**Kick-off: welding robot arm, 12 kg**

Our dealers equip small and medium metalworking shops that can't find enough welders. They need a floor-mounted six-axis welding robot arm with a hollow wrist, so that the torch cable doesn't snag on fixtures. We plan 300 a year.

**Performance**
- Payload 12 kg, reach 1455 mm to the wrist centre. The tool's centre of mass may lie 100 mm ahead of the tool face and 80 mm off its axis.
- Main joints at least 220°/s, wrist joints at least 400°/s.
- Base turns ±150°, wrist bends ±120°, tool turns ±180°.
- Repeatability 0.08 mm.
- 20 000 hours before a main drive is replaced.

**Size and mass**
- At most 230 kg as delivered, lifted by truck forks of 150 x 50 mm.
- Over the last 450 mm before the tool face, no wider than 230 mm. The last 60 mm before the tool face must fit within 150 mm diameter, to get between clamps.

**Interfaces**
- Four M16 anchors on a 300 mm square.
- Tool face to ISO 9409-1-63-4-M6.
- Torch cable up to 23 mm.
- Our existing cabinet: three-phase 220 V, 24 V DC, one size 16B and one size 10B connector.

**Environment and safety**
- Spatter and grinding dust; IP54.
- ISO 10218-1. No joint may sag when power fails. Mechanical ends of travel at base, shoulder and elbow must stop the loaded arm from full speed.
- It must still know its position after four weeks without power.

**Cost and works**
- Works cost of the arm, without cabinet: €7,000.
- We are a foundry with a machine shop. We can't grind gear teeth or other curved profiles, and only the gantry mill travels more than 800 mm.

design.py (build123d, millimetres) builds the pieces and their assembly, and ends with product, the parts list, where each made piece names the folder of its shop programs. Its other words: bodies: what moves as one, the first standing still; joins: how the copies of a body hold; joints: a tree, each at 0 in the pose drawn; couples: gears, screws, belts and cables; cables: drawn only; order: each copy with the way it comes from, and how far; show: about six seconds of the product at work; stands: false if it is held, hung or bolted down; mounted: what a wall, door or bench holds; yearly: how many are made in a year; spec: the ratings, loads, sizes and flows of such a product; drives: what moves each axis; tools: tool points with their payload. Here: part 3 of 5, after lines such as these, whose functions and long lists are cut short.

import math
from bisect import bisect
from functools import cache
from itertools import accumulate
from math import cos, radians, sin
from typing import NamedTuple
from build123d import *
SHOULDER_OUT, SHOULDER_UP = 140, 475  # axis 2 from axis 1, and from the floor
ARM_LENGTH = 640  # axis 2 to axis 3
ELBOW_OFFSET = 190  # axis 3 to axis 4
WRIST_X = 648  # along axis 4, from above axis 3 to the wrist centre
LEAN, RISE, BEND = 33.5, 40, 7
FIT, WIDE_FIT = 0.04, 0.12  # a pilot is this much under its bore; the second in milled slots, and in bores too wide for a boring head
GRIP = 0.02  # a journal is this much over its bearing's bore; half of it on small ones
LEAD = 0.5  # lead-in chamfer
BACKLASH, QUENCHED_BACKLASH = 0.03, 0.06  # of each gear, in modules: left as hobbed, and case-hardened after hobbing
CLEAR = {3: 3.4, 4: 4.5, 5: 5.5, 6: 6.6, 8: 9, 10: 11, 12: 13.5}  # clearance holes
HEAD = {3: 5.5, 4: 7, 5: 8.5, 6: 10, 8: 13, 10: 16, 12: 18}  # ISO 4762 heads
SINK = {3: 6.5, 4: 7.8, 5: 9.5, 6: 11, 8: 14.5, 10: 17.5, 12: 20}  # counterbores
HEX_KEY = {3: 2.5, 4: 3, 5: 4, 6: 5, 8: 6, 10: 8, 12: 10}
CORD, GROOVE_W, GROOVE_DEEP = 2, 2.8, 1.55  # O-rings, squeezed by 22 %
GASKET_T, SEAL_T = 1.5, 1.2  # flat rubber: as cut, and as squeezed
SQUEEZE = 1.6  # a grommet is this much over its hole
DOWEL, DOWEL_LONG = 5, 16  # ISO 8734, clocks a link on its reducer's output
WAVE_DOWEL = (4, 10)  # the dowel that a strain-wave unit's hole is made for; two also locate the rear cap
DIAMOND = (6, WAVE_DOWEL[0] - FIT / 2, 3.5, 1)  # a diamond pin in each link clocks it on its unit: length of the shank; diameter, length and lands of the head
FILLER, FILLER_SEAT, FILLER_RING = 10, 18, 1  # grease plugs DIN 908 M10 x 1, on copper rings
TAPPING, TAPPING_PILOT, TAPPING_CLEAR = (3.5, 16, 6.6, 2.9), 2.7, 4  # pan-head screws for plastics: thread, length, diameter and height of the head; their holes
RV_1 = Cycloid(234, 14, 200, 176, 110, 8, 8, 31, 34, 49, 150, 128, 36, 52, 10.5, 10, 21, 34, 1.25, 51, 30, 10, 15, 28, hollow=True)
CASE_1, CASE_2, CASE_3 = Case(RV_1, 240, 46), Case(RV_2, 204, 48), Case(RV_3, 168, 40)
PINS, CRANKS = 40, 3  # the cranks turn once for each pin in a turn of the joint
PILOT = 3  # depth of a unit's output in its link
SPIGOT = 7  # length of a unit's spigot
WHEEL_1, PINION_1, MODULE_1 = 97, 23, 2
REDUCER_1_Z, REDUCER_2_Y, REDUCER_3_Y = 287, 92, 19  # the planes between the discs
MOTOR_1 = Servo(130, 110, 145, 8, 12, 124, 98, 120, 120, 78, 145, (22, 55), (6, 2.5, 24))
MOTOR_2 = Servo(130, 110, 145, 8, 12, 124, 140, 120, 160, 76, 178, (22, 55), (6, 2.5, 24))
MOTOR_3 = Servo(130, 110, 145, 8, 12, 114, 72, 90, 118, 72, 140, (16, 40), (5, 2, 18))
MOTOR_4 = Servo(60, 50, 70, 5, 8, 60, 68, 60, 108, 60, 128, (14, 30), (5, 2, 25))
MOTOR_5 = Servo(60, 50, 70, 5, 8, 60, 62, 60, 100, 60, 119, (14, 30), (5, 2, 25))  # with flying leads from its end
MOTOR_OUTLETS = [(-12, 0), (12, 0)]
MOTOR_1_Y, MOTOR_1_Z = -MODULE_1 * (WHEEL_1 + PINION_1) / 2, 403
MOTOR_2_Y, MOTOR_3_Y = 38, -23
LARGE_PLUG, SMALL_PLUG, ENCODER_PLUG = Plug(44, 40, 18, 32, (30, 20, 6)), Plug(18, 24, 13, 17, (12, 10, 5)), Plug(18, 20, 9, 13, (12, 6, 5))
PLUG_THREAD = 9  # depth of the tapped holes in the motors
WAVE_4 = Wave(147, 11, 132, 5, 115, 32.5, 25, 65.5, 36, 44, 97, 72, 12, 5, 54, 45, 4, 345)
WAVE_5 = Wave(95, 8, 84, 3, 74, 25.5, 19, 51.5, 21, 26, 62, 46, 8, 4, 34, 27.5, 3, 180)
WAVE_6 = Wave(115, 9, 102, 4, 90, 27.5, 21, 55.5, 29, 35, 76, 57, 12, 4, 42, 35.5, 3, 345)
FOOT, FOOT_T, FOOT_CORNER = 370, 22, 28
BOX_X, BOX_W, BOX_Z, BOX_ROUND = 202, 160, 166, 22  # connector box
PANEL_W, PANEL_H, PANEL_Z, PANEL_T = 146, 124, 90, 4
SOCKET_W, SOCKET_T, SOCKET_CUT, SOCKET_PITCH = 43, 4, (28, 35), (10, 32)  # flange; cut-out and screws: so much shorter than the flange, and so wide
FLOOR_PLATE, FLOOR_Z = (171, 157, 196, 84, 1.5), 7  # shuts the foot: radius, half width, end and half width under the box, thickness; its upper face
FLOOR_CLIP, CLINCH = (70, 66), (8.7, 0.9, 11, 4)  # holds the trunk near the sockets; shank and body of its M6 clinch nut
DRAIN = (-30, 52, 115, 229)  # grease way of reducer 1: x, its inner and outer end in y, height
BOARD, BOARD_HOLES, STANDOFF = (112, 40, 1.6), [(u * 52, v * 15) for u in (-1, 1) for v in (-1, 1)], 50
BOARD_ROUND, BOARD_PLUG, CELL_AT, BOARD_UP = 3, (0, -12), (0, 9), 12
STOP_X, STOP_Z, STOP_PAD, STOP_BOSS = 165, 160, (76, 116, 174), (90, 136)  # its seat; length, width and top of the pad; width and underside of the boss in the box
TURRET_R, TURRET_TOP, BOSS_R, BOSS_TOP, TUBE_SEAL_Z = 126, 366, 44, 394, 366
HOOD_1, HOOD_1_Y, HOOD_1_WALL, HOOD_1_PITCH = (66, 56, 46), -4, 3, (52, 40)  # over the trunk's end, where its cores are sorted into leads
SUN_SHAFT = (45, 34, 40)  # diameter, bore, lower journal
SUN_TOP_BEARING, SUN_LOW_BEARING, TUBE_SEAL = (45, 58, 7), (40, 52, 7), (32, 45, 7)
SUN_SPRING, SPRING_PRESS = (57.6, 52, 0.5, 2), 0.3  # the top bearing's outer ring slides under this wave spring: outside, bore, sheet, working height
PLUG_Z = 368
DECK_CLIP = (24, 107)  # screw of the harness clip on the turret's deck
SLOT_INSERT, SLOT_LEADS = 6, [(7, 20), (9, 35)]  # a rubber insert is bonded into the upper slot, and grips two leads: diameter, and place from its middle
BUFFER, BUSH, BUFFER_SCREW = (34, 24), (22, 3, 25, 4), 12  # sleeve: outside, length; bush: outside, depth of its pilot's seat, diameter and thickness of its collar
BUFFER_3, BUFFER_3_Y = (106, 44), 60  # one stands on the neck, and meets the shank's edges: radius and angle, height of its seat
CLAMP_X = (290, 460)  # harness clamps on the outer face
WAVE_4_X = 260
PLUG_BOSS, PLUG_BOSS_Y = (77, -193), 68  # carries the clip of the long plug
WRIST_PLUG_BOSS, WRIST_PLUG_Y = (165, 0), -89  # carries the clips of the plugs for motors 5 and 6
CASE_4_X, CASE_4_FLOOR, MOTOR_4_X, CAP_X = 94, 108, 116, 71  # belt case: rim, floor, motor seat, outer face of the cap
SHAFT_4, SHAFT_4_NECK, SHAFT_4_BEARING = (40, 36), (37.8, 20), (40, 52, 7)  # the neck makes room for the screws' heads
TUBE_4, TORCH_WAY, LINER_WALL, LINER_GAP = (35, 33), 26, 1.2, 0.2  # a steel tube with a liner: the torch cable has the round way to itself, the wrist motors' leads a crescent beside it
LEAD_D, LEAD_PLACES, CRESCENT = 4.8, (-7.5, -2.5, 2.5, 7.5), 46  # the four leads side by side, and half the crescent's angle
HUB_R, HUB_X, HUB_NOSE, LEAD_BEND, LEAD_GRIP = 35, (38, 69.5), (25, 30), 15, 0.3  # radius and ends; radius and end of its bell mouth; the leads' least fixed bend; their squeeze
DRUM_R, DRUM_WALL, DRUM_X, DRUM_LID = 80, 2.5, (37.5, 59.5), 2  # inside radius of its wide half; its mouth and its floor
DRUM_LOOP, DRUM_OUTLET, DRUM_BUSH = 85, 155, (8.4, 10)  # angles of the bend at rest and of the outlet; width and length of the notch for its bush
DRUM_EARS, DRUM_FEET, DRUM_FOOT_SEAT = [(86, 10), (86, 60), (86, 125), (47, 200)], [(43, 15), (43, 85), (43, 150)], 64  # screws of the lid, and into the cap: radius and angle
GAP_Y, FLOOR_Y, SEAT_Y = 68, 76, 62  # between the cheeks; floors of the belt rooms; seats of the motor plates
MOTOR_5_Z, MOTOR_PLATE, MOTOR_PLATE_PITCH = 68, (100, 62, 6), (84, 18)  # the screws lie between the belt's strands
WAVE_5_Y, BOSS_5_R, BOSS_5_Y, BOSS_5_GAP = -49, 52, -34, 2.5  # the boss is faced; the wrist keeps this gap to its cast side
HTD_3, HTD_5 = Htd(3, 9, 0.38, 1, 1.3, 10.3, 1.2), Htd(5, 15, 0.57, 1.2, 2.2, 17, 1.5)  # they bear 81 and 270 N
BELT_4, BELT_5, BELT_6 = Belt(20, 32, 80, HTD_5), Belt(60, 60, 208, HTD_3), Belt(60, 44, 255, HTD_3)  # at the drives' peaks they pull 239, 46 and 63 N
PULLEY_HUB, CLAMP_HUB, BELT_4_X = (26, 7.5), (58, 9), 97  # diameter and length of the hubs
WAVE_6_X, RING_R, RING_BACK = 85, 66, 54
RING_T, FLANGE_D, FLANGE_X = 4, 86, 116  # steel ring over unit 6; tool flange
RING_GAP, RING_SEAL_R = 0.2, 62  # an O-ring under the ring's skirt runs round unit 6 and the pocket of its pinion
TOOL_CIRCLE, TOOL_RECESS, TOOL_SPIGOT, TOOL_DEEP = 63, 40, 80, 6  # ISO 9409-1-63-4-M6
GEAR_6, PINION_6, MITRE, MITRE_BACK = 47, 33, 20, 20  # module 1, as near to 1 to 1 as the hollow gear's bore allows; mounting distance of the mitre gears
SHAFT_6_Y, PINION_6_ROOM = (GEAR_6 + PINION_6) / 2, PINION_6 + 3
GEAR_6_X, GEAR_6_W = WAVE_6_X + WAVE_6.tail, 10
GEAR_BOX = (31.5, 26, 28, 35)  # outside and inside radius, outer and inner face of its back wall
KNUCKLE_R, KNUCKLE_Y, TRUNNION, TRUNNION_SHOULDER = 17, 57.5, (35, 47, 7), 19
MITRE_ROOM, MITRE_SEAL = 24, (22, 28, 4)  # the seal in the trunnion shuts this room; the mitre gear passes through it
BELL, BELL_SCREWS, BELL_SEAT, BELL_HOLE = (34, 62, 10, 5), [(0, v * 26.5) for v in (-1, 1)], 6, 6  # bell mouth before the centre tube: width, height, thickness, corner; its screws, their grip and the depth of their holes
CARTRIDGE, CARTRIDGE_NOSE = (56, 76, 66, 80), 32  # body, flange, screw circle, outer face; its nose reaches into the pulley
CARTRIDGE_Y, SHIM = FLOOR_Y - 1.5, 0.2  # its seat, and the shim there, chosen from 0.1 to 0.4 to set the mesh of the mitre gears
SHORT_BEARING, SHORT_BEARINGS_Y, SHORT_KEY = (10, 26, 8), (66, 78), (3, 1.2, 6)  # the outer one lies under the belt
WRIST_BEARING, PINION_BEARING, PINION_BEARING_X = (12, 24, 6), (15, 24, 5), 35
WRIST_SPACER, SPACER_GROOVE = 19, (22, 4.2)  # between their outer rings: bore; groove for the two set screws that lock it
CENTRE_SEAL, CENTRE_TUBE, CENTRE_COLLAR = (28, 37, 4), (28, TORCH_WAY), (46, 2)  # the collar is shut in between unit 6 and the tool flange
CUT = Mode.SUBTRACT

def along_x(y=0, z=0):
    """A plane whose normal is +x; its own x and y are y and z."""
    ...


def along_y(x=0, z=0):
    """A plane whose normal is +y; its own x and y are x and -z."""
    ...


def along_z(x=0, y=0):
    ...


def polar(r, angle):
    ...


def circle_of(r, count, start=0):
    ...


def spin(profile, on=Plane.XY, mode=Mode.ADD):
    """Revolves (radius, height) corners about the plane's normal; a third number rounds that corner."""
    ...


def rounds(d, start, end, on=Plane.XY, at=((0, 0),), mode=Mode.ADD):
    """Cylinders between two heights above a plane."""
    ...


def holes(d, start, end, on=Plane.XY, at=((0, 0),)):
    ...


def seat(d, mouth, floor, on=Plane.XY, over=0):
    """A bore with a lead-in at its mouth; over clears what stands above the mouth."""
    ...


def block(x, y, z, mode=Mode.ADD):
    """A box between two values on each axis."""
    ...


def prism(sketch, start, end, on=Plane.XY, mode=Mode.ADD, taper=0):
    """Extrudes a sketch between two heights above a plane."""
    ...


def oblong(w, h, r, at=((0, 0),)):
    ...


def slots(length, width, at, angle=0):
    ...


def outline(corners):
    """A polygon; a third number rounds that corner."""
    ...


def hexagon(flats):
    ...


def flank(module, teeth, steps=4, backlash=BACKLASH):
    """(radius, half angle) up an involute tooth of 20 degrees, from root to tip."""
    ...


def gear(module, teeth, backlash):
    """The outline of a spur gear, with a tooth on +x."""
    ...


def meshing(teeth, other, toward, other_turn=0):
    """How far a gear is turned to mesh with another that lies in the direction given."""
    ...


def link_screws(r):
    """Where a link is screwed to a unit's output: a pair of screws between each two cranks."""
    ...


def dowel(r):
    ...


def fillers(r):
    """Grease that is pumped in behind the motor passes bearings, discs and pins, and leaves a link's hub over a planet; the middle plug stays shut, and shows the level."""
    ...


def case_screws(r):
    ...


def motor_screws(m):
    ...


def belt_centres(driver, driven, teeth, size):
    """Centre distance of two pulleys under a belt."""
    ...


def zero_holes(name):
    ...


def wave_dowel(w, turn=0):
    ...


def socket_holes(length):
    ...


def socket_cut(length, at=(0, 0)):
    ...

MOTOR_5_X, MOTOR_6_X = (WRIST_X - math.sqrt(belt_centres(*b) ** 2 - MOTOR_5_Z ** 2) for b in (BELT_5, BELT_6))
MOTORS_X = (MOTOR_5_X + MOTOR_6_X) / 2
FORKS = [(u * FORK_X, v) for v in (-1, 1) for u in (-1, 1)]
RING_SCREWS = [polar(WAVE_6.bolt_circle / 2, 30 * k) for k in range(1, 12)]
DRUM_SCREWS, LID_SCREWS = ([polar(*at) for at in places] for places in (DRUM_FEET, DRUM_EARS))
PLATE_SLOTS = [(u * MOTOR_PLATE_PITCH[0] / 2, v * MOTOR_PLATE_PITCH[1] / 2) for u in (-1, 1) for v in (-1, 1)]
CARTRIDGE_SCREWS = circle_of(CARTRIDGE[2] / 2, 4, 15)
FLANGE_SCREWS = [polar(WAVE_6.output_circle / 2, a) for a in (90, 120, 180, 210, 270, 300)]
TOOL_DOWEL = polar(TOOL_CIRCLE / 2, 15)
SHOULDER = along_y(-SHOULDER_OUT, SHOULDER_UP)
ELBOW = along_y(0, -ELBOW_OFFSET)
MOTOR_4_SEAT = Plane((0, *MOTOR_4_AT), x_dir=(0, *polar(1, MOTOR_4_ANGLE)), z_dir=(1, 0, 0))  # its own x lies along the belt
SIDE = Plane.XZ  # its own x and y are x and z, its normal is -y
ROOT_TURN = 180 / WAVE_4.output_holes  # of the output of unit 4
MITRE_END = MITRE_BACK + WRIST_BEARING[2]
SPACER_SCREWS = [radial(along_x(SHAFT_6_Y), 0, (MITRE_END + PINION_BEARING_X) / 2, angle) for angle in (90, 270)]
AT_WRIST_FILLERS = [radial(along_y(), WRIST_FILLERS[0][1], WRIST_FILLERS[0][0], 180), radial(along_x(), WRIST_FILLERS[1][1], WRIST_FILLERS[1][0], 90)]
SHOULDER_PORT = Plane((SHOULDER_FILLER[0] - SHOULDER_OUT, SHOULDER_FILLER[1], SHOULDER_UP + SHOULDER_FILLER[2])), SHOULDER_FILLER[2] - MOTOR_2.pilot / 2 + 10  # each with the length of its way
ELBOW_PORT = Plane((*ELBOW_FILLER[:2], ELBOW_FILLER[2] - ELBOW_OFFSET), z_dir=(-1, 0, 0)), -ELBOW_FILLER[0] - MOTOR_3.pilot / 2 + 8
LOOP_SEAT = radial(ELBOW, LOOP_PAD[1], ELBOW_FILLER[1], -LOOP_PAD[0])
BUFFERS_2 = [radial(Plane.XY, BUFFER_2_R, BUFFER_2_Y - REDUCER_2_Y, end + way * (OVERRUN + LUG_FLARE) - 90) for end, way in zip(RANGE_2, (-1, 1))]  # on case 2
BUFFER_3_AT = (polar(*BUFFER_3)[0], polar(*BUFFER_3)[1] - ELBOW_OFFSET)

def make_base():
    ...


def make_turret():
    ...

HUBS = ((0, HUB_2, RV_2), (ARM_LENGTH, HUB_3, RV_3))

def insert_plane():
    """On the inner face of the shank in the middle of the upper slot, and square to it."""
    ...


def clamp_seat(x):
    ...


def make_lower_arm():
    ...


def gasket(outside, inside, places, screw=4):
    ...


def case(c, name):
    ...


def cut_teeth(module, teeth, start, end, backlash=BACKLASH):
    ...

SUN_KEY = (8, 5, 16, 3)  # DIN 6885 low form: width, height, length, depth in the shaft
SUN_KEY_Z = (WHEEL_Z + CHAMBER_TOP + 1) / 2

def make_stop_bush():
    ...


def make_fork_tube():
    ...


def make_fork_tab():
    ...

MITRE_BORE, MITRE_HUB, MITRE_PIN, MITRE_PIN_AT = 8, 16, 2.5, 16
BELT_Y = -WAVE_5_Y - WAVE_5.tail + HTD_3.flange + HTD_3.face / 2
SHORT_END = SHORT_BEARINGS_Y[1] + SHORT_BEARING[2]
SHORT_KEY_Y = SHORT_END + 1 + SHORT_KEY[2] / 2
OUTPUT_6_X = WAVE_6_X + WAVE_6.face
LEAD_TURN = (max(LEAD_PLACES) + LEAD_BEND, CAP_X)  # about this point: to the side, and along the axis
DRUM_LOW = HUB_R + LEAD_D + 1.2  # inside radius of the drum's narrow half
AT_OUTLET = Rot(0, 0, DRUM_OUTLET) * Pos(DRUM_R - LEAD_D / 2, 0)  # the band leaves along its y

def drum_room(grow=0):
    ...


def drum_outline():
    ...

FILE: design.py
def make_lead_drum():
    (mouth, floor), (wide, long) = DRUM_X, DRUM_BUSH
    with BuildPart() as p:
        prism(drum_outline(), mouth, floor + DRUM_WALL)
        rounds(2 * (DRUM_LOW + DRUM_WALL), floor, CAP_X)
        rounds(12, floor, CAP_X, at=DRUM_SCREWS)
        prism(drum_room(), mouth, floor, mode=CUT)
        prism(AT_OUTLET * oblong(wide, long + 2, 0.5, [(0, long / 2)]), mouth, floor, mode=CUT)
        holes(2 * HUB_R + 2, floor, CAP_X)
        holes(CLEAR[4], floor, CAP_X, at=DRUM_SCREWS)
        holes(SINK[4], floor - 1, DRUM_FOOT_SEAT, at=DRUM_SCREWS)
        holes(TAPPING_PILOT, mouth, floor + DRUM_WALL, at=LID_SCREWS)
    return p.part


def make_drum_lid():
    with BuildPart() as p:
        prism(drum_outline(), 0, DRUM_LID)
        holes(2 * HUB_NOSE[0] + 2, 0, DRUM_LID)
        holes(TAPPING_CLEAR, 0, DRUM_LID, at=LID_SCREWS)
    return p.part


def make_bell_mouth():  # it stands still, and keeps the torch cable off the turning edge of the centre tube
    width, height, thick, corner = BELL
    back, way = GEAR_BOX[2], TORCH_WAY / 2
    with BuildPart() as p:
        prism(oblong(width, height, corner), back - thick, back)
        spin([(0, back), (way, back), (way, back - thick, thick - 1), (way + thick, back - thick), (way + thick, back - thick - 1), (0, back - thick - 1)], mode=CUT)
        holes(CLEAR[3], back - thick, back, at=BELL_SCREWS)
        holes(SINK[3], back - thick, back - BELL_SEAT, at=BELL_SCREWS)
    return p.part


def centre_tube_profile():
    r, bore, start, end, collar, edge = CENTRE_TUBE[0] / 2, CENTRE_TUBE[1] / 2, GEAR_BOX[2] + LEAD, FLANGE_X - TOOL_DEEP, (CENTRE_COLLAR[0] - FIT) / 2, 0.3
    return [(bore + edge, start), (r - edge, start), (r, start + edge), (r, OUTPUT_6_X), (collar, OUTPUT_6_X), (collar, OUTPUT_6_X + CENTRE_COLLAR[1]), (r, OUTPUT_6_X + CENTRE_COLLAR[1]), (r, end),
            (bore + edge, end), (bore, end - edge), (bore, start + edge)]


def make_centre_tube():
    with BuildPart() as p:
        spin(centre_tube_profile())
    return p.part


def make_motor_plate():  # of motors 5 and 6
    length, height, thick = MOTOR_PLATE
    with BuildPart() as p:
        prism(oblong(length, height, 6), 0, thick)
        holes(MOTOR_5.pilot + 0.3, 0, thick)
        holes(MOTOR_5.screw, 0, thick, at=motor_screws(MOTOR_5))
        prism(slots(9, CLEAR[5], PLATE_SLOTS), 0, thick, mode=CUT)  # the plate slides to tension the belt
    return p.part


def cartridge_profile():
    d, flange, face, inner, nose = (CARTRIDGE[0] - FIT) / 2, CARTRIDGE[1] / 2, CARTRIDGE[3], KNUCKLE_Y + 0.5, CARTRIDGE_NOSE / 2
    big, small, floor, seat_y = (TRUNNION[1] + FIT) / 2, (SHORT_BEARING[1] + FIT / 2) / 2, KNUCKLE_Y + TRUNNION[2], CARTRIDGE_Y + SHIM
    lip = (SHORT_BEARINGS_Y[0] + SHORT_BEARING[2], SHORT_BEARINGS_Y[1])
    return [(big + LEAD, inner), (d - LEAD, inner), (d, inner + LEAD), (d, seat_y), (flange, seat_y), (flange, face), (nose, face), (nose, SHORT_END), (small + LEAD, SHORT_END), (small, SHORT_END - LEAD),
            (small, lip[1]), (small - 2, lip[1]), (small - 2, lip[0]), (small, lip[0]), (small, floor + 1 + LEAD), (small + LEAD, floor + 1), (big, floor + 1), (big, inner + LEAD)]


def make_cartridge():
    with BuildPart() as p:
        spin(cartridge_profile())
        holes(CLEAR[4], CARTRIDGE_Y, CARTRIDGE[3], at=CARTRIDGE_SCREWS)
    return p.part


def make_cartridge_shim():
    with BuildPart() as p:
        rounds(CARTRIDGE[1], 0, SHIM)
        holes(CARTRIDGE[0] + 1, 0, SHIM)
        holes(CLEAR[4], 0, SHIM, at=CARTRIDGE_SCREWS)
    return p.part


def short_shaft_profile():
    start, back, deep, end = SHAFT_6_Y + 10, SHAFT_6_Y + MITRE_BACK, SHORT_BEARINGS_Y[0], SHORT_KEY_Y + SHORT_KEY[2] / 2 + 1.5
    small, d, land = (MITRE_BORE - FIT / 2) / 2, (SHORT_BEARING[0] + GRIP / 2) / 2, MITRE_SEAL[0] / 2
    return [(0, start), (small - LEAD, start), (small, start + LEAD), (small, back), (land - LEAD, back), (land, back + 1), (land, deep - 1), (d + 1.5, deep - 1), (d + 1.5, deep), (d, deep), (d, end - LEAD), (d - LEAD, end), (0, end)]


def short_keyway():
    return slots(SHORT_KEY[2], SHORT_KEY[0], [(0, SHORT_KEY_Y)], 90)


def make_short_shaft():
    with BuildPart() as p:
        spin(short_shaft_profile())
        holes(MITRE_PIN, -MITRE_BORE, MITRE_BORE, along_x(0, SHAFT_6_Y + MITRE_PIN_AT))
        prism(short_keyway(), SHORT_BEARING[0] / 2 + SHORT_KEY[1] - SHORT_KEY[0], SHORT_BEARING[0], along_x(), CUT)
    return p.part


def wrist_shaft_profile():
    small, d, big, tip, start = (MITRE_BORE - FIT / 2) / 2, (WRIST_BEARING[0] + GRIP / 2) / 2, (PINION_BEARING[0] + GRIP / 2) / 2, PINION_6 / 2 + 1, GEAR_6_X - GEAR_6_W
    shoulder = PINION_BEARING_X + PINION_BEARING[2]
    return [(0, 10), (small - LEAD, 10), (small, 10 + LEAD), (small, MITRE_BACK), (d - LEAD, MITRE_BACK), (d, MITRE_BACK + LEAD), (d, MITRE_END), (big - 0.3, MITRE_END), (big, MITRE_END + 0.3), (big, shoulder),
            (big + 1.3, shoulder), (big + 1.3, start), (tip, start), (tip, GEAR_6_X), (0, GEAR_6_X)]


def make_wrist_shaft():
    with BuildPart() as p:
        spin(wrist_shaft_profile())
        cut_teeth(1, PINION_6, GEAR_6_X - GEAR_6_W, GEAR_6_X)
        holes(MITRE_PIN, -MITRE_BORE, MITRE_BORE, along_x(0, MITRE_PIN_AT))
    return p.part


def wrist_spacer_profile():
    r, bore, groove, middle, half = (WRIST_BEARING[1] - FIT) / 2, WRIST_SPACER / 2, SPACER_GROOVE[0] / 2, (MITRE_END + PINION_BEARING_X) / 2, SPACER_GROOVE[1] / 2
    return [(bore, MITRE_END), (r, MITRE_END), (r, middle - half), (groove, middle - half), (groove, middle + half), (r, middle + half), (r, PINION_BEARING_X), (bore, PINION_BEARING_X)]


def make_wrist_spacer():
    with BuildPart() as p:
        spin(wrist_spacer_profile())
    return p.part


def hollow_gear_profile():
    bore, pilot, tip = WAVE_6.bore / 2, WAVE_6.input / 2, GEAR_6 / 2 + 1
    return [(bore, GEAR_6_X - GEAR_6_W), (tip, GEAR_6_X - GEAR_6_W), (tip, GEAR_6_X + 2), (pilot, GEAR_6_X + 2), (pilot, GEAR_6_X), (bore, GEAR_6_X)]


def make_hollow_gear():
    with BuildPart() as p:
        spin(hollow_gear_profile())
        cut_teeth(1, GEAR_6, GEAR_6_X - GEAR_6_W, GEAR_6_X + 2)
        holes(CLEAR[3], GEAR_6_X - GEAR_6_W, GEAR_6_X, at=circle_of(WAVE_6.input_circle / 2, 6))
    return p.part


def ring_profile():
    seat_x, bore, rim = WAVE_6_X + WAVE_6.flange, WAVE_6.body / 2 + 0.25, WAVE_6.d / 2 + 0.25
    return [(rim, WAVE_6_X + RING_GAP), (RING_R, WAVE_6_X + RING_GAP), (RING_R, seat_x + RING_T - 2), (RING_R - 2, seat_x + RING_T), (bore, seat_x + RING_T), (bore, seat_x), (rim, seat_x)]


def make_wrist_ring():
    with BuildPart() as p:
        spin(ring_profile())
        holes(CLEAR[4], WAVE_6_X, FLANGE_X, at=RING_SCREWS)
    return p.part


def flange_profile():
    pilot, bore, back, spigot, step = WAVE_6.output / 2, CENTRE_TUBE[0] / 2 + 0.05, OUTPUT_6_X - PILOT, (TOOL_SPIGOT - FIT / 2) / 2, FLANGE_X - TOOL_DEEP
    collar, collar_x = CENTRE_COLLAR[0] / 2, OUTPUT_6_X + CENTRE_COLLAR[1]
    return [(pilot + LEAD, back), (FLANGE_D / 2, back), (FLANGE_D / 2, step - LEAD), (FLANGE_D / 2 - LEAD, step), (spigot, step), (spigot, FLANGE_X - LEAD), (spigot - LEAD, FLANGE_X),
            (TOOL_RECESS / 2 + LEAD, FLANGE_X), (TOOL_RECESS / 2, FLANGE_X - LEAD), (TOOL_RECESS / 2, step), (bore, step), (bore, collar_x), (collar, collar_x), (collar, OUTPUT_6_X), (pilot, OUTPUT_6_X), (pilot, back + LEAD)]


def make_tool_flange():
    with BuildPart() as p:
        spin(flange_profile())
        holes(CLEAR[4], OUTPUT_6_X, FLANGE_X, at=FLANGE_SCREWS)
        holes(SINK[4], FLANGE_X - 4.5, FLANGE_X, at=FLANGE_SCREWS)
        holes(6, OUTPUT_6_X, FLANGE_X, at=circle_of(TOOL_CIRCLE / 2, 4, 60))  # ISO 9409-1-63-4-M6
        holes(6, OUTPUT_6_X, FLANGE_X, at=[TOOL_DOWEL])  # its dowel hole, H7
        holes(WAVE_DOWEL[0], OUTPUT_6_X, OUTPUT_6_X + DIAMOND[0], at=wave_dowel(WAVE_6))
        zero_holes("Tool flange")
    return p.part


# ---------------------------------------------------------------- Bought parts
@cache
def make_screw(d, length):
    """ISO 4762."""
    edge = min(0.12 * d, 0.6)
    with BuildPart() as p:
        spin([(0, -length), (d / 2 - edge, -length), (d / 2, edge - length), (d / 2, 0), (HEAD[d] / 2, 0), (HEAD[d] / 2, 0.9 * d), (0.45 * HEAD[d], d), (0, d)])
        prism(hexagon(HEX_KEY[d]), 0.45 * d, d, mode=CUT)
    return p.part


@cache
def make_tapping_screw():
    """Its cross recess is left off."""
    d, length, head, high = TAPPING
    with BuildPart() as p:
        spin([(0, -length), (0.1 * d, -length), (d / 2, 0.8 * d - length), (d / 2, 0), (head / 2, 0), (head / 2, high, 1.2), (0, high)])
    return p.part


def make_wave_spring():
    """Its crests are drawn a little into the seat that they press on."""
    outside, bore, thick, high = SUN_SPRING
    wave = (high + SPRING_PRESS - thick) / 2
    rims = [Edge.make_spline([(*polar(d / 2, a), wave + wave * cos(radians(4 * a))) for a in range(0, 360, 10)], periodic=True) for d in (bore, outside)]
    with BuildPart() as p:
        extrude(Face.make_surface_from_curves(*rims), amount=thick, dir=(0, 0, 1))
    return p.part


@cache
def make_set_screw(d, length):
    """ISO 4026."""
    with BuildPart() as p:
        spin([(0, -length), (0.38 * d, -length), (d / 2, 0.12 * d - length), (d / 2, 0), (0, 0)])
        prism(hexagon(d / 2), 0, -0.4 * length, mode=CUT)
    return p.part


@cache
def make_ring(size, outer, floats=False):
    """One ring of a rolling bearing, on z = 0; the rolling elements are drawn as part of the outer one. Where one ring floats on its seat, the groove by which the balls hold it is drawn too."""
    bore, outside, width = size
    race = bore / 2 + (outside - bore) * 0.16
    lip = outside / 2 - (outside - bore) * 0.16
    with BuildPart() as p:
        if outer:
            spin([(lip, 0), (outside / 2 - 0.3, 0), (outside / 2, 0.3), (outside / 2, width - 0.3), (outside / 2 - 0.3, width), (lip, width), (lip, width - 0.6), (race + 0.05, width - 0.6), (race + 0.05, 0.6), (lip, 0.6)])
        else:
            spin([(bore / 2, 0.3), (bore / 2 + 0.3, 0), (race, 0), (race, width), (bore / 2 + 0.3, width), (bore / 2, width - 0.3)])
        if floats:
            gap = 0.05 * outer
            spin([(race + 0.1, width / 2 - 1 + gap), (race + 0.1, width / 2 + 1 - gap), (race - 0.5 + gap, width / 2 + 1 - gap), (race - 0.5 + gap, width / 2 - 1 + gap)], mode=Mode.ADD if outer else CUT)
    return p.part


@cache
def make_lip_seal(size):
    bore, outside, width = size[0] / 2, size[1] / 2, size[2]
    lip = min(1, (outside - bore) / 4.5)  # all is slimmer in a narrow seal
    with BuildPart() as p:
        spin([(bore + lip, 0), (outside, 0), (outside, width), (outside - 1.2 * lip, width), (outside - 1.2 * lip, 1.5), (bore + 2 * lip, 1.5), (bore + 2 * lip, width - 1), (bore + 0.6 * lip, width - 1), (bore - 0.25, width - 2)])
    return p.part


@cache
def make_o_ring(bore):
    with BuildPart() as p:
        Torus((bore + CORD) / 2, CORD / 2)
    return p.part


@cache
def make_sealing_ring():
    """DIN 7603."""
    with BuildPart() as p:
        rounds(14, 0, FILLER_RING)
        holes(FILLER + 0.2, 0, FILLER_RING)
    return p.part


def make_spring_pin():
    """ISO 8752, as driven in."""
    half, r = MITRE_HUB / 2 - 0.1, (MITRE_PIN + GRIP) / 2
    with BuildPart() as p:
        spin([(0.75, -half), (r - 0.2, -half), (r, 0.5 - half), (r, half - 0.5), (r - 0.2, half), (0.75, half)])
        block((0, r + 1), (-0.15, 0.15), (-half, half), CUT)
    return p.part


def make_short_key():
    """DIN 6885."""
    top = SHORT_BEARING[0] / 2 + SHORT_KEY[1]
    with BuildPart() as p:
        prism(short_keyway(), top - SHORT_KEY[0], top, along_x())
    return p.part


@cache
def make_dowel(d=DOWEL, length=DOWEL_LONG):
    """ISO 8734."""
    m6 = d + GRIP / 2
    with BuildPart() as p:
        spin([(0, 0), (d / 2 - 0.8 * math.tan(radians(15)), 0), (m6 / 2, 0.8), (m6 / 2, length, 0.08 * d), (0, length)])
    return p.part


@cache
def make_diamond_pin():
    """Its shank stands on z = 0. The head, below it, bears on two lands that look along y, and is relieved along x."""
    shank, head, long, land = DIAMOND
    m6, r = (WAVE_DOWEL[0] + GRIP / 2) / 2, head / 2
    half = [(land / 2, r), (land / 2, math.sqrt(r * r - land * land / 4)), (0.6 * r, 0)]
    half += [(x, -y) for x, y in half[1::-1]]
    with BuildPart() as p:
        spin([(0, -long), (r - LEAD, -long), (r, 2 * LEAD - long), (r, 0), (0, 0)])
        prism(outline([*half, *((-x, -y) for x, y in half)]), 0, -long, mode=Mode.INTERSECT)
        spin([(0, 0), (m6, 0), (m6, shank - 0.8), (m6 - 0.2, shank), (0, shank)])
    return p.part


@cache
def make_filler_plug():
    """DIN 908."""
    with BuildPart() as p:
        spin([(0, -8), (FILLER / 2 - 0.7, -8), (FILLER / 2, -7.3), (FILLER / 2, -1.5), (FILLER / 2 - 0.8, -1.5), (FILLER / 2 - 0.8, 0), (7, 0), (7, 2.5), (6.5, 3), (0, 3)])
        prism(hexagon(5), -2, 3, mode=CUT)
    return p.part


def make_sun_key():
    with BuildPart() as p:
        prism(slots(SUN_KEY[2], SUN_KEY[0], [(0, SUN_KEY_Z)], 90), SUN_SHAFT[0] / 2 - SUN_KEY[3], SUN_SHAFT[0] / 2 - SUN_KEY[3] + SUN_KEY[1], along_x())
    return p.part


def motor_section(m, across):
    """A motor's housing across its axis, with a flute in each corner for the screws."""
    with BuildSketch(mode=Mode.PRIVATE) as s:
        RectangleRounded(across, across, 0.14 * across)
        with Locations(*motor_screws(m)):
            Circle(HEAD[m.screw] / 2 + 1.5, mode=CUT)
    return s.sketch


def socket_plane(across, height, way=1):
    """On a motor's side; its x points along the motor, the way that an angled plug's lead leaves."""
    return Plane((0, across / 2, height), x_dir=(0, 0, way), z_dir=(0, 1, 0))


STATOR_SOCKETS = {m: [(LARGE_PLUG, socket_plane(m.body, (m.plate + m.stator) / 2, way))] for m, way in ((MOTOR_1, 1), (MOTOR_2, -1), (MOTOR_3, 1))}
REAR_SOCKETS = {MOTOR_4: [(SMALL_PLUG, socket_plane(MOTOR_4.rear, MOTOR_4.stator + 10)), (ENCODER_PLUG, socket_plane(MOTOR_4.cap - 1, MOTOR_4.length - 11))]}


def plug_screws(plug):
    return [(0, v * plug.pitch / 2) for v in (-1, 1)]


def plug_nose(plug, grow=0):
    """One corner is cut off, as its key."""
    x, y = plug.nose[0] / 2 + grow, plug.nose[1] / 2 + grow
    return outline([(-x, -y), (x, -y), (x, y / 2), (x - y / 2, y), (-x, y)])


def motor_sockets(sockets):
    for plug, at in sockets:
        prism(plug_nose(plug, 0.1), 0, -plug.nose[2] - 0.5, at, CUT)
        holes(3, 0, -PLUG_THREAD, at, plug_screws(plug))


@cache
def make_screwed_plug(plug):
    with BuildPart() as p:
        prism(oblong(plug.length, plug.width, 3), 0, plug.height)
        fillet(p.faces().sort_by(Axis.Z)[-1].edges(), 0.7)
        prism(plug_nose(plug), 0, -plug.nose[2])
        holes(CLEAR[3], 0, plug.height, at=plug_screws(plug))
    return p.part


@cache
def make_motor_frame(m):
    """Flange and stator of a servo motor."""
    with BuildPart() as p:
        prism(oblong(m.flange, m.flange, 0.11 * m.flange), 0, m.plate)
        rounds(m.pilot - FIT, 0, -5 if m.flange > 100 else -3)
        holes(m.screw if m is MOTOR_4 else CLEAR[m.screw], 0, m.plate, at=motor_screws(m))
        prism(motor_section(m, m.body), m.plate, m.stator)
        if m.flange > 100:  # grooves of the extruded housing
            for angle in (0, 90):
                prism(oblong(5, 4, 1, [(u * 30, v * m.body / 2) for u in (-1, 1) for v in (-1, 1)]).rotate(Axis.Z, angle), m.plate + 6, m.stator, mode=CUT)
        holes(m.shaft[0] + 0.1, -5, m.stator)
        holes(0.5 * m.body + 0.6, m.plate, m.stator)
        motor_sockets(STATOR_SOCKETS.get(m, []))
    return p.part

@cache
def make_motor_rear(m):
    """Brake housing, encoder cap with its screws, and the outlets or sockets of the leads."""
    with BuildPart() as p:
        prism(motor_section(m, m.rear), m.stator, m.brake)
        if m.flange > 100:
            spin([(0, m.brake), (m.cap / 2 + 6, m.brake), (m.cap / 2 + 6, m.brake + 4), (m.cap / 2, m.brake + 4), (m.cap / 2 - 0.5, m.length, 3), (0, m.length)])
            prism(oblong(20, m.cap / 2 + 14, 3, [(0, m.cap / 4 + 7)]), m.brake, m.length - 3)
            heads = [polar(0.47 * m.rear, a + b) for a in range(45, 360, 90) for b in (-22, 22)]
            rounds(HEAD[5], m.brake, m.brake + 4, at=heads)
            for at in heads:
                prism(hexagon(HEX_KEY[5]), m.brake + 1.5, m.brake + 4, along_z(*at), CUT)
        else:
            prism(motor_section(m, m.cap - 1), m.brake, m.length - 1.5)
            prism(motor_section(m, m.cap - 4), m.length - 1.5, m.length)
            if m is MOTOR_4:
                motor_sockets(REAR_SOCKETS[m])
            else:
                rounds(LEAD_D + 4, m.length, m.length + 3, at=MOTOR_OUTLETS)
    return p.part


@cache
def make_motor_rotor(m):
    (d, length), (width, height, long) = m.shaft, m.key
    with BuildPart() as p:
        spin([(0, -length), (d / 2 - LEAD, -length), (d / 2, LEAD - length), (d / 2, m.plate + 0.2), (0.25 * m.body, m.plate + 0.2), (0.25 * m.body, m.stator - 0.2), (0, m.stator - 0.2)])
        prism(slots(long - 2, width - FIT, [(0, 2 + long / 2 - length)], 90), 0, d / 2 + height, along_x())
        if m.flange > 100:
            holes(motor_thread(m), -length, 16 - length)
    return p.part


def motor_thread(m):
    return 6 if m.shaft[0] > 20 else 5


def cranks(r):
    return circle_of(r.module * (r.sun + r.planet) / 2, CRANKS)


def make_rv_housing(r):
    """Its spigot has the groove of an O-ring. Pins, discs, bearings and seal are left undrawn."""
    pilot, body_r, groove, hub, mouth = (r.spigot - WIDE_FIT) / 2, (r.body - WIDE_FIT) / 2, r.spigot / 2 - GROOVE_DEEP, r.hub / 2 + 0.1, r.output / 2 + 0.1
    end, shoulder, step = -r.seat - SPIGOT, r.flange - r.seat, r.back + 0.3
    with BuildPart() as p:
        spin([(hub, end), (pilot - LEAD, end), (pilot, end + LEAD), (pilot, end + 2), (groove, end + 2), (groove, end + 2 + GROOVE_W), (pilot, end + 2 + GROOVE_W), (pilot, -r.seat),
              (r.d / 2, -r.seat), (r.d / 2, shoulder - LEAD), (r.d / 2 - LEAD, shoulder), (body_r, shoulder), (body_r, r.front - 1), (body_r - 1, r.front), (mouth, r.front), (mouth, step), (hub, step)])
        holes(CLEAR[r.screw], -r.seat, shoulder, at=case_screws(r))
        if r.hollow:
            holes(r.module * (r.sun + 2 * r.planet + 4), end, -r.back)  # room for the planets
    return p.part


def make_rv_output(r):
    land, step = (r.output - WIDE_FIT) / 2, r.back + 0.5
    with BuildPart() as p:
        spin([(r.bore / 2, -r.back), (r.hub / 2, -r.back), (r.hub / 2, step), (land, step), (land, r.face - LEAD), (land - LEAD, r.face), (r.bore / 2, r.face)])
        holes(r.crank + 0.2, -r.back, r.back, at=cranks(r))
        holes(r.pocket, r.back, r.face, at=cranks(r))
        holes(r.link_screw, r.face, r.face - r.link_deep, at=link_screws(r))
        holes(DOWEL, r.face, r.face - DOWEL_LONG / 2, at=dowel(r))
        if r.hollow:  # seat of the sun's lower bearing, relieved under its inner ring
            _, outside, width = SUN_LOW_BEARING
            seat(outside + FIT / 2, -r.back, width - r.back)
            holes(outside - 5, -r.back, width + 1 - r.back)
    return p.part


@cache
def make_rv_planet(r):
    """One of a unit's three spur gears, on its crank. The cams are left undrawn."""
    with BuildPart() as p:
        prism(gear(r.module, r.planet, QUENCHED_BACKLASH), r.back + 1, r.back + 1 + r.planet_w)
        rounds(r.crank, -r.back, r.back + 1)
    return p.part


def make_wave_housing(w):
    with BuildPart() as p:
        spin([(w.shaft / 2 + 0.1, -w.depth), ((w.body - FIT) / 2 - 0.8, -w.depth), ((w.body - FIT) / 2, 0.8 - w.depth), ((w.body - FIT) / 2, 0), (w.d / 2, 0), (w.d / 2, w.flange), ((w.body - FIT) / 2, w.flange), ((w.body - FIT) / 2, w.face - 4.8),
              (w.body / 2 - 0.8, w.face - 4), (w.output / 2 + 0.1, w.face - 4), (w.output / 2 + 0.1, 2), (w.shaft / 2 + 0.1, 2)])
        holes(CLEAR[w.screw], 0, w.flange, at=circle_of(w.bolt_circle / 2, 12))
    return p.part


def wave_output_holes(w):
    return circle_of(w.output_circle / 2, w.output_holes, 22.5 if w.output_holes == 8 else 0)


def make_wave_output(w):
    with BuildPart() as p:
        spin([(w.shaft / 2 + 0.1, 2.2), ((w.output - FIT) / 2, 2.2), ((w.output - FIT) / 2, w.face - LEAD), (w.output / 2 - LEAD, w.face), (w.shaft / 2 + 0.1, w.face)])
        holes(w.output_screw, w.face, w.face - 2 * w.output_screw, at=wave_output_holes(w))
        holes(WAVE_DOWEL[0], w.face, w.face - WAVE_DOWEL[1] / 2, at=wave_dowel(w))
    return p.part


def make_wave_input(w):
    with BuildPart() as p:
        spin([(w.bore / 2, w.tail), (w.input / 2 - 0.3, w.tail), ((w.input - FIT) / 2, w.tail + 0.3), ((w.input - FIT) / 2, -w.depth - 0.2), (w.shaft / 2, -w.depth - 0.2), (w.shaft / 2, w.face - 0.5), (w.bore / 2, w.face - 0.5)])
        holes(w.input_screw, w.tail, -w.depth - 0.6, at=circle_of(w.input_circle / 2, 6))
    return p.part


def pulley_rim(teeth, size, flanges):
    """Teeth of an HTD pulley about z = 0, with a flange on these sides. One pulley of each pair is open outward, so that its belt slides on."""
    tip, half, wide = teeth * size.pitch / (2 * math.pi) - size.line, size.face / 2, size.pitch / 3
    groove = [(tip, -1.1 * wide), (tip - size.groove, -0.6 * wide), (tip - size.groove, 0.6 * wide), (tip, 1.1 * wide)]
    prism(outline([polar(r, 360 * k / teeth + math.degrees(s / tip)) for k in range(teeth) for r, s in groove]), -half, half)
    for side in flanges:
        rounds(2 * tip + 4.5, side * half, side * (half + size.flange))


def keyed_bore(bore, key, screw_z):
    """With a keyway on +x, and a set screw over it."""
    holes(bore, -20, 20)
    block((0, bore / 2 + key[1] + 0.2), (-key[0] / 2, key[0] / 2), (-20, 20), CUT)
    holes(4, 0, 40, along_x(0, screw_z))


PULLEY_END = HTD_3.face / 2 + HTD_3.flange
HUB_SCREW = -PULLEY_END - PULLEY_HUB[1] / 2
CLAMP_SCREW = (24.5, (HTD_5.face + CLAMP_HUB[1]) / 2 + 0.5, 6)  # radius, height, and its head's seat from the slit


def make_motor_pulley_4():
    with BuildPart() as p:
        pulley_rim(BELT_4.driver, HTD_5, (-1,))
        keyed_bore(MOTOR_4.shaft[0], MOTOR_4.key, 0)
    return p.part


def make_clamp_pulley():
    """Its slit hub, toward -z, squeezes the hollow shaft."""
    (hub, long), half, (r, z, seat_y) = CLAMP_HUB, HTD_5.face / 2, CLAMP_SCREW
    with BuildPart() as p:
        pulley_rim(BELT_4.driven, HTD_5, (1,))
        rounds(hub, -half, -half - long)
        holes(SHAFT_4[0], -20, 20)
        block((0, hub), (-0.75, 0.75), (-half, -half - long), CUT)
        block((0, hub), (-hub, hub), (-half, -half - 1), CUT)
        holes(4, -hub, 0, along_y(r, -z))
        holes(CLEAR[4], 0, hub, along_y(r, -z))
        holes(SINK[4], seat_y, hub, along_y(r, -z))
    return p.part


@cache
def make_wrist_motor_pulley():
    """Its hub lies toward -z."""
    with BuildPart() as p:
        pulley_rim(BELT_5.driver, HTD_3, (-1, 1))
        rounds(PULLEY_HUB[0], -PULLEY_END, -PULLEY_END - PULLEY_HUB[1])
        keyed_bore(MOTOR_5.shaft[0], MOTOR_5.key, HUB_SCREW)
    return p.part


def make_short_pulley():
    """Hollowed to reach over the cartridge's nose."""
    with BuildPart() as p:
        pulley_rim(BELT_6.driven, HTD_3, (-1,))
        rounds(CARTRIDGE_NOSE, 0, PULLEY_END + 1)
        holes(CARTRIDGE_NOSE + 2, -PULLEY_END, SHORT_END + 1 - BELT_Y)
        rounds(SHORT_BEARING[0] + 4.5, SHORT_END - BELT_Y, PULLEY_END)
        keyed_bore(SHORT_BEARING[0], SHORT_KEY, SHORT_KEY_Y - BELT_Y)
    return p.part


def make_flange_pulley():
    """The pulley that is screwed to the input of unit 5."""
    with BuildPart() as p:
        pulley_rim(BELT_5.driven, HTD_3, (-1,))
        rounds(WAVE_5.bore - FIT, -PULLEY_END, -PULLEY_END - PILOT)
        holes(WAVE_5.input + 1, PULLEY_END - 4.7, PULLEY_END)
        holes(CLEAR[3], -20, 20, at=circle_of(WAVE_5.input_circle / 2, 6))
    return p.part


def make_belt(belt):
    """Round its motor pulley at the origin and its driven pulley on +x; the teeth are left off."""
    apart, (r1, r2) = belt_centres(*belt), (n * belt.size.pitch / (2 * math.pi) for n in belt[:2])
    a = math.degrees(math.acos((r1 - r2) / apart))
    with BuildPart() as p:
        for grow, mode in ((belt.size.back, Mode.ADD), (0.02 - belt.size.line, CUT)):
            first = [polar(r1 + grow, t) for t in (a, 180, -a)]
            second = [Vector(apart, 0) + Vector(*polar(r2 + grow, t)) for t in (-a, 0, a)]
            with BuildSketch(Plane.XY):
                with BuildLine():
                    ThreePointArc(*first)
                    Line(first[2], second[0])
                    ThreePointArc(*second)
                    Line(second[2], first[0])
                make_face()
            extrude(amount=belt.size.width / 2, both=True, mode=mode)
    return p.part


def make_mitre_gear():
    """Module 1, 20 teeth; the apex is the origin and the hub lies toward +z, with its pin along x. The spiral teeth are drawn straight."""
    cone, virtual = MITRE / 2 * math.sqrt(2), MITRE * math.sqrt(2)
    side = [(r - virtual / 2, r * (a - 0.05 / r)) for r, a in flank(1, virtual, 3)]
    side = [(-1.6, side[0][1]), *side[1:]]
    heel = [Vector((cone + h) * math.sqrt(0.5), s * way, (cone - h) * math.sqrt(0.5)) for way, run in ((-1, side), (1, side[::-1])) for h, s in run]
    tooth = Solid.make_loft([Wire.make_polygon([q * f for q in heel]) for f in (0.7, 1)], ruled=True)
    root = ((cone - 1.25) * math.sqrt(0.5), (cone + 1.25) * math.sqrt(0.5))
    with BuildPart() as p:
        spin([(MITRE_BORE / 2, 0.7 * root[1]), (0.7 * root[0], 0.7 * root[1]), root, (MITRE_HUB / 2, sum(root) - MITRE_HUB / 2), (MITRE_HUB / 2, MITRE_BACK), (MITRE_BORE / 2 + 0.3, MITRE_BACK), (MITRE_BORE / 2, MITRE_BACK - 0.3)])
        with PolarLocations(0, MITRE):
            add(tooth)
        holes(MITRE_PIN, -MITRE_HUB, MITRE_HUB, along_x(0, MITRE_PIN_AT))
    return p.part


def make_stop_sleeve():
    with BuildPart() as p:
        rounds(BUFFER[0], 0, BUFFER[1])
        holes(BUSH[0], 0, BUFFER[1])
    return p.part


def make_grommet(hole, length, leads, lip=2):
    """A split rubber bush round its leads, given as (diameter, y); its lip lies on z = 0, its body toward -z."""
    with BuildPart() as p:
        rounds(hole + SQUEEZE, -length, 0)
        rounds(hole + 6, 0, lip)
        for d, y in leads:
            holes(d, -length, lip, at=[(0, y)])
    return p.part


def make_band_grommet():
    """A split rubber block round the four leads, which run along y."""
    (mouth, floor), (wide, long) = DRUM_X, DRUM_BUSH
    with BuildPart() as p:
        block((-wide / 2 - LEAD_GRIP, wide / 2 + LEAD_GRIP), (0, long), (mouth, floor))
        holes(LEAD_D, 0, long, along_y(), [(0, LEAD_TURN[0] + y - LEAD_TURN[1]) for y in LEAD_PLACES])
    return p.part


def make_clinch_nut():
    shank, sunk, body_d, high = CLINCH
    with BuildPart() as p:
        rounds(shank, -sunk, 0)
        rounds(body_d, 0, high)
        holes(6, -sunk, high)
    return p.part


def make_socket_gasket(length):
    return gasket(oblong(length, SOCKET_W, 4), socket_cut(length), socket_holes(length))


def make_socket(length, contacts):
    """Heavy-duty connector: bulkhead housing with its insert; contacts are given as (diameter, places)."""
    with BuildPart() as p:
        prism(oblong(length, SOCKET_W, 4), 0, SOCKET_T)
        prism(oblong(length - 20, SOCKET_W, 5), SOCKET_T, 29)
        rounds(6, -26, 26, along_y(0, 18))  # pins of the locking lever
        prism(oblong(length - 27, 36, 3), 12, 29, mode=CUT)
        prism(oblong(length - SOCKET_CUT[0] - 8, SOCKET_CUT[1] - 2, 2), -18, 24)
        for d, places in contacts:
            holes(d, 14, 24, at=places)
        holes(CLEAR[4], 0, SOCKET_T, at=socket_holes(length))
    return p.part


MODULES = [14.7 * (k - 1.5) for k in range(4)]  # of the power insert: three with 3 x 40 A and 4 x 10 A, one with 12 x 10 A
POWER_CONTACTS = [(5.5, [(x - 2.5, y) for x in MODULES[:3] for y in (-10, 0, 10)]), (2.5, [(x + 4, 7 * (j - 1.5)) for x in MODULES[:3] for j in range(4)] + [(MODULES[3] + u, 4.5 * (j - 2.5)) for u in (-3, 3) for j in range(6)])]
SIGNAL_CONTACTS = [(2.5, [(7 * (i - 3), 4.5 * (j - 2.5)) for i in range(7) for j in range(6)])]


def make_motor_plug(size):
    """A mated pair of keyed, latching plugs on a self-adhesive foot."""
    length, side = size
    with BuildPart() as p:
        prism(oblong(0.6 * length, side, 1), 0, side + 1)
        block((-length / 2, length / 2), (1 - side / 2, side / 2 - 1), (2, side))
        block((-8, 4), (-2, 2), (side + 1, side + 2))
    return p.part


def make_standoff():
    with BuildPart() as p:
        prism(hexagon(5.5), 0, STANDOFF)
        holes(3, 0, 9)
        holes(3, STANDOFF - 9, STANDOFF)
    return p.part


def make_battery():
    """AA holder for a board, with its 3.6 V lithium cell."""
    with BuildPart() as p:
        prism(oblong(58, 17, 1), 0, 13)
        block((-26, 26), (-7.5, 7.5), (7, 13), CUT)
        rounds(14.5, -26, 26, along_x(0, 8.5))
    return p.part


HARNESS_D, SLEEVE_D, CLIP_OUT, PLUG_CLIP_OUT, STEM_CLIP_OUT = 28, 38, 28, 19, 23
HOOD_BUSH, NECK_BUSH = [(9, 4), (6, -5.5)], [(6, -5), (6, 5)]  # diameters and places of their leads
LOOP_CLIP = (16, 17)  # round the two leads of the slot: its loop, and from the screw to that
CLIP_BAND, PLUG_CLIP_BAND = 2, 1.4


def make_p_clip(d, out, band):
    """Its foot lies on z = 0 about the screw, its loop toward +y."""
    with BuildPart() as p:
        block((-7.5, 7.5), (-7, out), (0, band))
        rounds(d + 2 * band, -7.5, 7.5, along_x(out, d / 2 + band))
        holes(d, -7.5, 7.5, along_x(out, d / 2 + band))
        holes(CLEAR[6], 0, band)
    return p.part


def make_stem_clip(d):
    """Self-adhesive clip: its ring lies about z, its foot toward -x."""
    with BuildPart() as p:
        rounds(d + 3, -5, 5)
        block((-STEM_CLIP_OUT, 0), (-1.5, 1.5), (-5, 5))
        block((-STEM_CLIP_OUT, 2 - STEM_CLIP_OUT), (-8, 8), (-8, 8))
        holes(d, -5, 5)
        block((0, d), (-0.3 * d, 0.3 * d), (-5, 5), CUT)
    return p.part


POWER_PLUG, SIGNAL_PLUG = (19, 116, (14, 62, 100), 7), (14, 62, (12, 44), 6)  # body, length, places of the coupling rings, lead
WRIST_PLUG = (*POWER_PLUG[:3], 10)  # for two leads


def make_plug(size):
    """A mated pair of keyed in-line plugs."""
    d, length, _, lead = size
    with BuildPart() as p:
        spin([(lead / 2, 0), (0.34 * d, 0), (d / 2, 7), (d / 2, length - 7), (0.34 * d, length), (lead / 2, length)])
    return p.part


def make_plug_ring(size):
    d = size[0]
    with BuildPart() as p:
        spin([(d / 2, -0.36 * d), (0.66 * d, -0.36 * d, 1.5), (0.66 * d, 0.36 * d, 1.5), (d / 2, 0.36 * d)])
    return p.part


def make_wrist_plug():
    with BuildPart() as p:
        add(make_plug(WRIST_PLUG))
        with Locations(*((0, 0, z) for z in WRIST_PLUG[2])):
            add(make_plug_ring(WRIST_PLUG))
    return p.part


# ---------------------------------------------------------------- Where things stand
X, Y, Z = Vector(1, 0, 0), Vector(0, 1, 0), Vector(0, 0, 1)
ALONG_ARM, ARM_FRONT = Vector(sin(radians(LEAN)), 0, cos(radians(LEAN))), Vector(-cos(radians(LEAN)), 0, sin(radians(LEAN)))
AHEAD, ABOVE = Vector(-cos(radians(RISE)), 0, sin(radians(RISE))), Vector(sin(radians(RISE)), 0, cos(radians(RISE)))
AXIS_2 = Vector(-SHOULDER_OUT, 0, SHOULDER_UP)
AXIS_3 = AXIS_2 + ALONG_ARM * ARM_LENGTH
ARM = Location(Plane(AXIS_2, x_dir=ALONG_ARM, z_dir=ARM_FRONT))
FORE = Location(Plane(AXIS_3 + ABOVE * ELBOW_OFFSET, x_dir=AHEAD, z_dir=ABOVE))
WRIST = FORE * Pos(WRIST_X, 0, 0) * Rot(0, BEND, 0)
POINTING = Vector(-cos(radians(RISE - BEND)), 0, sin(radians(RISE - BEND)))
FLIP = Rot(180, 0, 0)
GROUND = Location()


def on(frame, plane, height=0):
    return frame * Location(plane.offset(height))


def spot(frame, x=0, y=0, z=0):
    return (frame * Pos(x, y, z)).position


def screws(frame, height, places, d, length, way=1):
    """Screws whose heads bear at a height above the frame, and look along its z (way = 1) or against it."""
    return [frame * Pos(x, y, height) * Rot(0 if way > 0 else 180, 0, 0) * make_screw(d, length) for x, y in places]


def cross_pin(frame, height):
    return frame * Pos(0, 0, height) * Rot(0, 90, 0) * make_spring_pin()


def set_screw(frame, height, tip, length=4):
    """An M4 set screw on the frame's +x, with its tip at that radius."""
    return frame * Pos(tip + length, 0, height) * Rot(0, 90, 0) * make_set_screw(4, length)


class Stage:
    """One RV unit in its joint: the output's frame, and how far housing and case are turned against it."""

    def __init__(self, case, frame, turned):
        self.case, self.unit, self.frame, self.case_frame = case, case.unit, frame, frame * Rot(0, 0, turned)
        r, turn = case.unit, PINS * turned % 360
        self.planets = [frame * Pos(*at) * Rot(0, 0, turn) * Rot(180 * r.hollow, 0, 0) for at in cranks(r)]
        self.o_ring = frame * Pos(0, 0, 2 + GROOVE_W / 2 - r.seat - SPIGOT)
        self.sun = frame * Rot(0, 0, meshing(r.sun, r.planet, 0, turn))
        self.axis = spot(frame, z=1) - spot(frame)
        self.dowel = frame * Pos(*dowel(r)[0], r.face - DOWEL_LONG / 2)

    def case_screws(self, length):
        return screws(self.case_frame, self.case.grip - self.unit.seat, case_screws(self.unit), self.unit.screw, length)

    def link_screws(self, grip, length):
        return screws(self.frame, self.unit.face + grip, link_screws(self.unit), self.unit.link_screw, length)


STAGE_1 = Stage(CASE_1, Pos(0, 0, REDUCER_1_Z) * FLIP, 0)
STAGE_2 = Stage(CASE_2, on(ARM, along_y(), REDUCER_2_Y), 90 - LEAN)
STAGE_3 = Stage(CASE_3, on(ARM, along_y(ARM_LENGTH), REDUCER_3_Y), RISE - 90 - LEAN)
AT_MOTOR_1 = Pos(0, MOTOR_1_Y, MOTOR_1_Z) * Rot(0, 0, -90)
AT_MOTOR_2 = on(GROUND, SHOULDER, MOTOR_2_Y) * FLIP
AT_MOTOR_3 = on(FORE, ELBOW, -MOTOR_3_Y)
AT_MOTOR_4 = on(FORE, MOTOR_4_SEAT, MOTOR_4_X) * Rot(0, 0, 180)
AT_MOTOR_5 = on(FORE, along_y(MOTOR_5_X, MOTOR_5_Z), -SEAT_Y)
AT_MOTOR_6 = on(FORE, along_y(MOTOR_6_X, MOTOR_5_Z), SEAT_Y) * FLIP
WRIST_MOTORS = (AT_MOTOR_5, AT_MOTOR_6)
SUN_TURN = meshing(RV_1.sun, RV_1.planet, 0)
AT_SUN = Rot(0, 0, SUN_TURN)
ROTOR_1 = AT_MOTOR_1 * Rot(0, 0, 90 + meshing(PINION_1, WHEEL_1, 90, SUN_TURN))
ROTOR_2 = STAGE_2.sun * Pos(0, 0, MOTOR_2_Y - REDUCER_2_Y) * FLIP
ROTOR_3 = STAGE_3.sun * Pos(0, 0, MOTOR_3_Y - REDUCER_3_Y) * FLIP
AT_INPUT_1, AT_INPUT_2, AT_INPUT_3 = (rotor * FLIP * Pos(0, 0, m.shaft[1]) for rotor, m in ((ROTOR_1, MOTOR_1), (ROTOR_2, MOTOR_2), (ROTOR_3, MOTOR_3)))
AXIS_4, AXIS_5, AXIS_6, AT_EAR = on(FORE, along_x()), on(FORE, along_y(WRIST_X)), on(WRIST, along_x()), on(WRIST, along_y())
AT_WAVE_4, AT_WAVE_5, AT_WAVE_6 = AXIS_4 * Pos(0, 0, WAVE_4_X), AXIS_5 * Pos(0, 0, WAVE_5_Y), AXIS_6 * Pos(0, 0, WAVE_6_X)
AT_PULLEY_4, AT_DRIVER_4 = AXIS_4 * Pos(0, 0, BELT_4_X), AT_MOTOR_4 * FLIP * Pos(0, 0, MOTOR_4_X - BELT_4_X)
AT_DRIVERS = [m * FLIP * Pos(0, 0, BELT_Y - SEAT_Y) for m in WRIST_MOTORS]
AT_PULLEY_5 = AXIS_5 * FLIP * Pos(0, 0, BELT_Y)
SHAFT_6_TURN = meshing(PINION_6, GEAR_6, 180)
AT_WRIST_SHAFT = on(WRIST, along_x(SHAFT_6_Y)) * Rot(0, 0, SHAFT_6_TURN)
AT_SHORT_SHAFT = AT_EAR * Rot(0, 0, 180 / MITRE - SHAFT_6_TURN % (360 / MITRE))
AT_PANEL = on(GROUND, along_x(0, PANEL_Z), BOX_X + SEAL_T)
AT_BOARD = AT_PANEL * Pos(0, BOARD_UP, -STANDOFF) * FLIP
AT_FORKS = [Pos(x, 0, FOOT_T) * Rot(0, 0, 90 - 90 * v) for x, v in FORKS]
AT_CLIPS = [on(ARM, along_y(x), clamp_seat(x)) for x in CLAMP_X]
AT_FLOOR_CLIP, AT_STOP = Pos(*FLOOR_CLIP, FLOOR_Z), Pos(STOP_X, 0, STOP_Z)
AT_FILLERS = [on(GROUND, along_y(DRAIN[0], DRAIN[3]), DRAIN[2]), on(GROUND, along_y(0, PLUG_Z), MOTOR_1_Y - 58) * FLIP, *(on(ARM, along_y(x), hub[2] - 4) * Pos(*at) for x, hub, size in HUBS for at in fillers(size))]
AT_FILLERS += [*(on(WRIST, at) for at in AT_WRIST_FILLERS), on(GROUND, SHOULDER_PORT[0]), on(FORE, ELBOW_PORT[0])]
AT_DECK_CLIP = Pos(*DECK_CLIP, TURRET_TOP + 2) * Rot(0, 0, -90)
AT_HOOD = Pos(0, HOOD_1_Y, BOSS_TOP + SEAL_T)
AT_MOTOR_SOCKETS = [on(at, STATOR_SOCKETS[m][0][1]) for at, m in ((AT_MOTOR_1, MOTOR_1), (AT_MOTOR_2, MOTOR_2), (AT_MOTOR_3, MOTOR_3))]
AT_POWER_4, AT_ENCODER_4 = (on(AT_MOTOR_4, at) for _, at in REAR_SOCKETS[MOTOR_4])
AT_INSERT, AT_LOOP_CLIP = on(ARM, insert_plane(), -SLOT_INSERT - 0.5), on(FORE, LOOP_SEAT)
AT_WRIST_CLIPS = [on(FORE, along_y(*WRIST_PLUG_BOSS), WRIST_PLUG_Y - k * PLUG_CLIP_BAND) * FLIP * Rot(0, 0, 180 * k) for k in (0, 1)]  # one screw holds both
AT_WRIST_PLUGS = [at * Pos(0, PLUG_CLIP_OUT, WRIST_PLUG[0] / 2 + PLUG_CLIP_BAND) * Rot(0, 90 * way, 0) * Pos(0, 0, -sum(WRIST_PLUG[2][:2]) / 2) for at, way in zip(AT_WRIST_CLIPS, (-1, 1))]
AT_BUFFERS = [*(on(STAGE_2.case_frame, at) for at in BUFFERS_2), on(FORE, along_y(*BUFFER_3_AT), -BUFFER_3_Y) * FLIP]
AT_WAVE_OUTPUTS = [(AT_WAVE_4 * Rot(0, 0, ROOT_TURN), WAVE_4), (AT_EAR * Pos(0, 0, WAVE_5_Y), WAVE_5), (AT_WAVE_6, WAVE_6)]
AT_SPACER_SCREWS = [on(WRIST, at) * Rot(0, -90, 0) for at in SPACER_SCREWS]
IN_GLAND = Pos(0, 0, CORD / 2 - GROOVE_DEEP)  # an O-ring on the floor of its recess
PLUG_CLIP = on(GROUND, along_y(*PLUG_BOSS), PLUG_BOSS_Y) * Rot(0, 0, -76)  # this and the next in the elbow's frame
PLUG_PLACES = [PLUG_CLIP * Pos(38, PLUG_CLIP_OUT, POWER_PLUG[0] / 2 + PLUG_CLIP_BAND) * Rot(0, -90, 0), on(GROUND, along_y(MOTOR_3.rear / 2 + STEM_CLIP_OUT, 30 - ELBOW_OFFSET), 100)]
AT_PLUGS = [*(FORE * at for at in PLUG_PLACES), Pos(MOTOR_2.body / 2 + STEM_CLIP_OUT - SHOULDER_OUT, -40, SHOULDER_UP - 12),
            Pos(-5, MOTOR_1_Y + MOTOR_1.rear / 2 + STEM_CLIP_OUT, MOTOR_1_Z + 109) * Rot(0, 90, 0) * Rot(0, 0, 90)]


def belt_floor(side, x, z):
    """On the floor of the far (1) or the near (-1) belt room."""
    return on(FORE, SIDE, side * (SEAT_Y + 2)) * Pos(MOTORS_X + side * x, z) * Rot(90 - 90 * side, 0, 0)


def belt_place(start, end, normal):
    return Location(Plane(start.position, x_dir=end.position - start.position, z_dir=normal))

# ---------------------------------------------------------------- The robot
if __name__ == "__main__":
    fork_tube, fork_tab, stop_bush, standoff, motor_plate, mitre_gear, p_clip = make_fork_tube(), make_fork_tab(), make_stop_bush(), make_standoff(), make_motor_plate(), make_mitre_gear(), make_p_clip(HARNESS_D, CLIP_OUT, CLIP_BAND)
    power_ring, signal_ring = make_plug_ring(POWER_PLUG), make_plug_ring(SIGNAL_PLUG)
    assembly = Compound(children=[
        GROUND * make_base(),  # Base-1
        GROUND * make_turret(),  # Turret-1
        ARM * make_lower_arm(),  # Lower arm-1
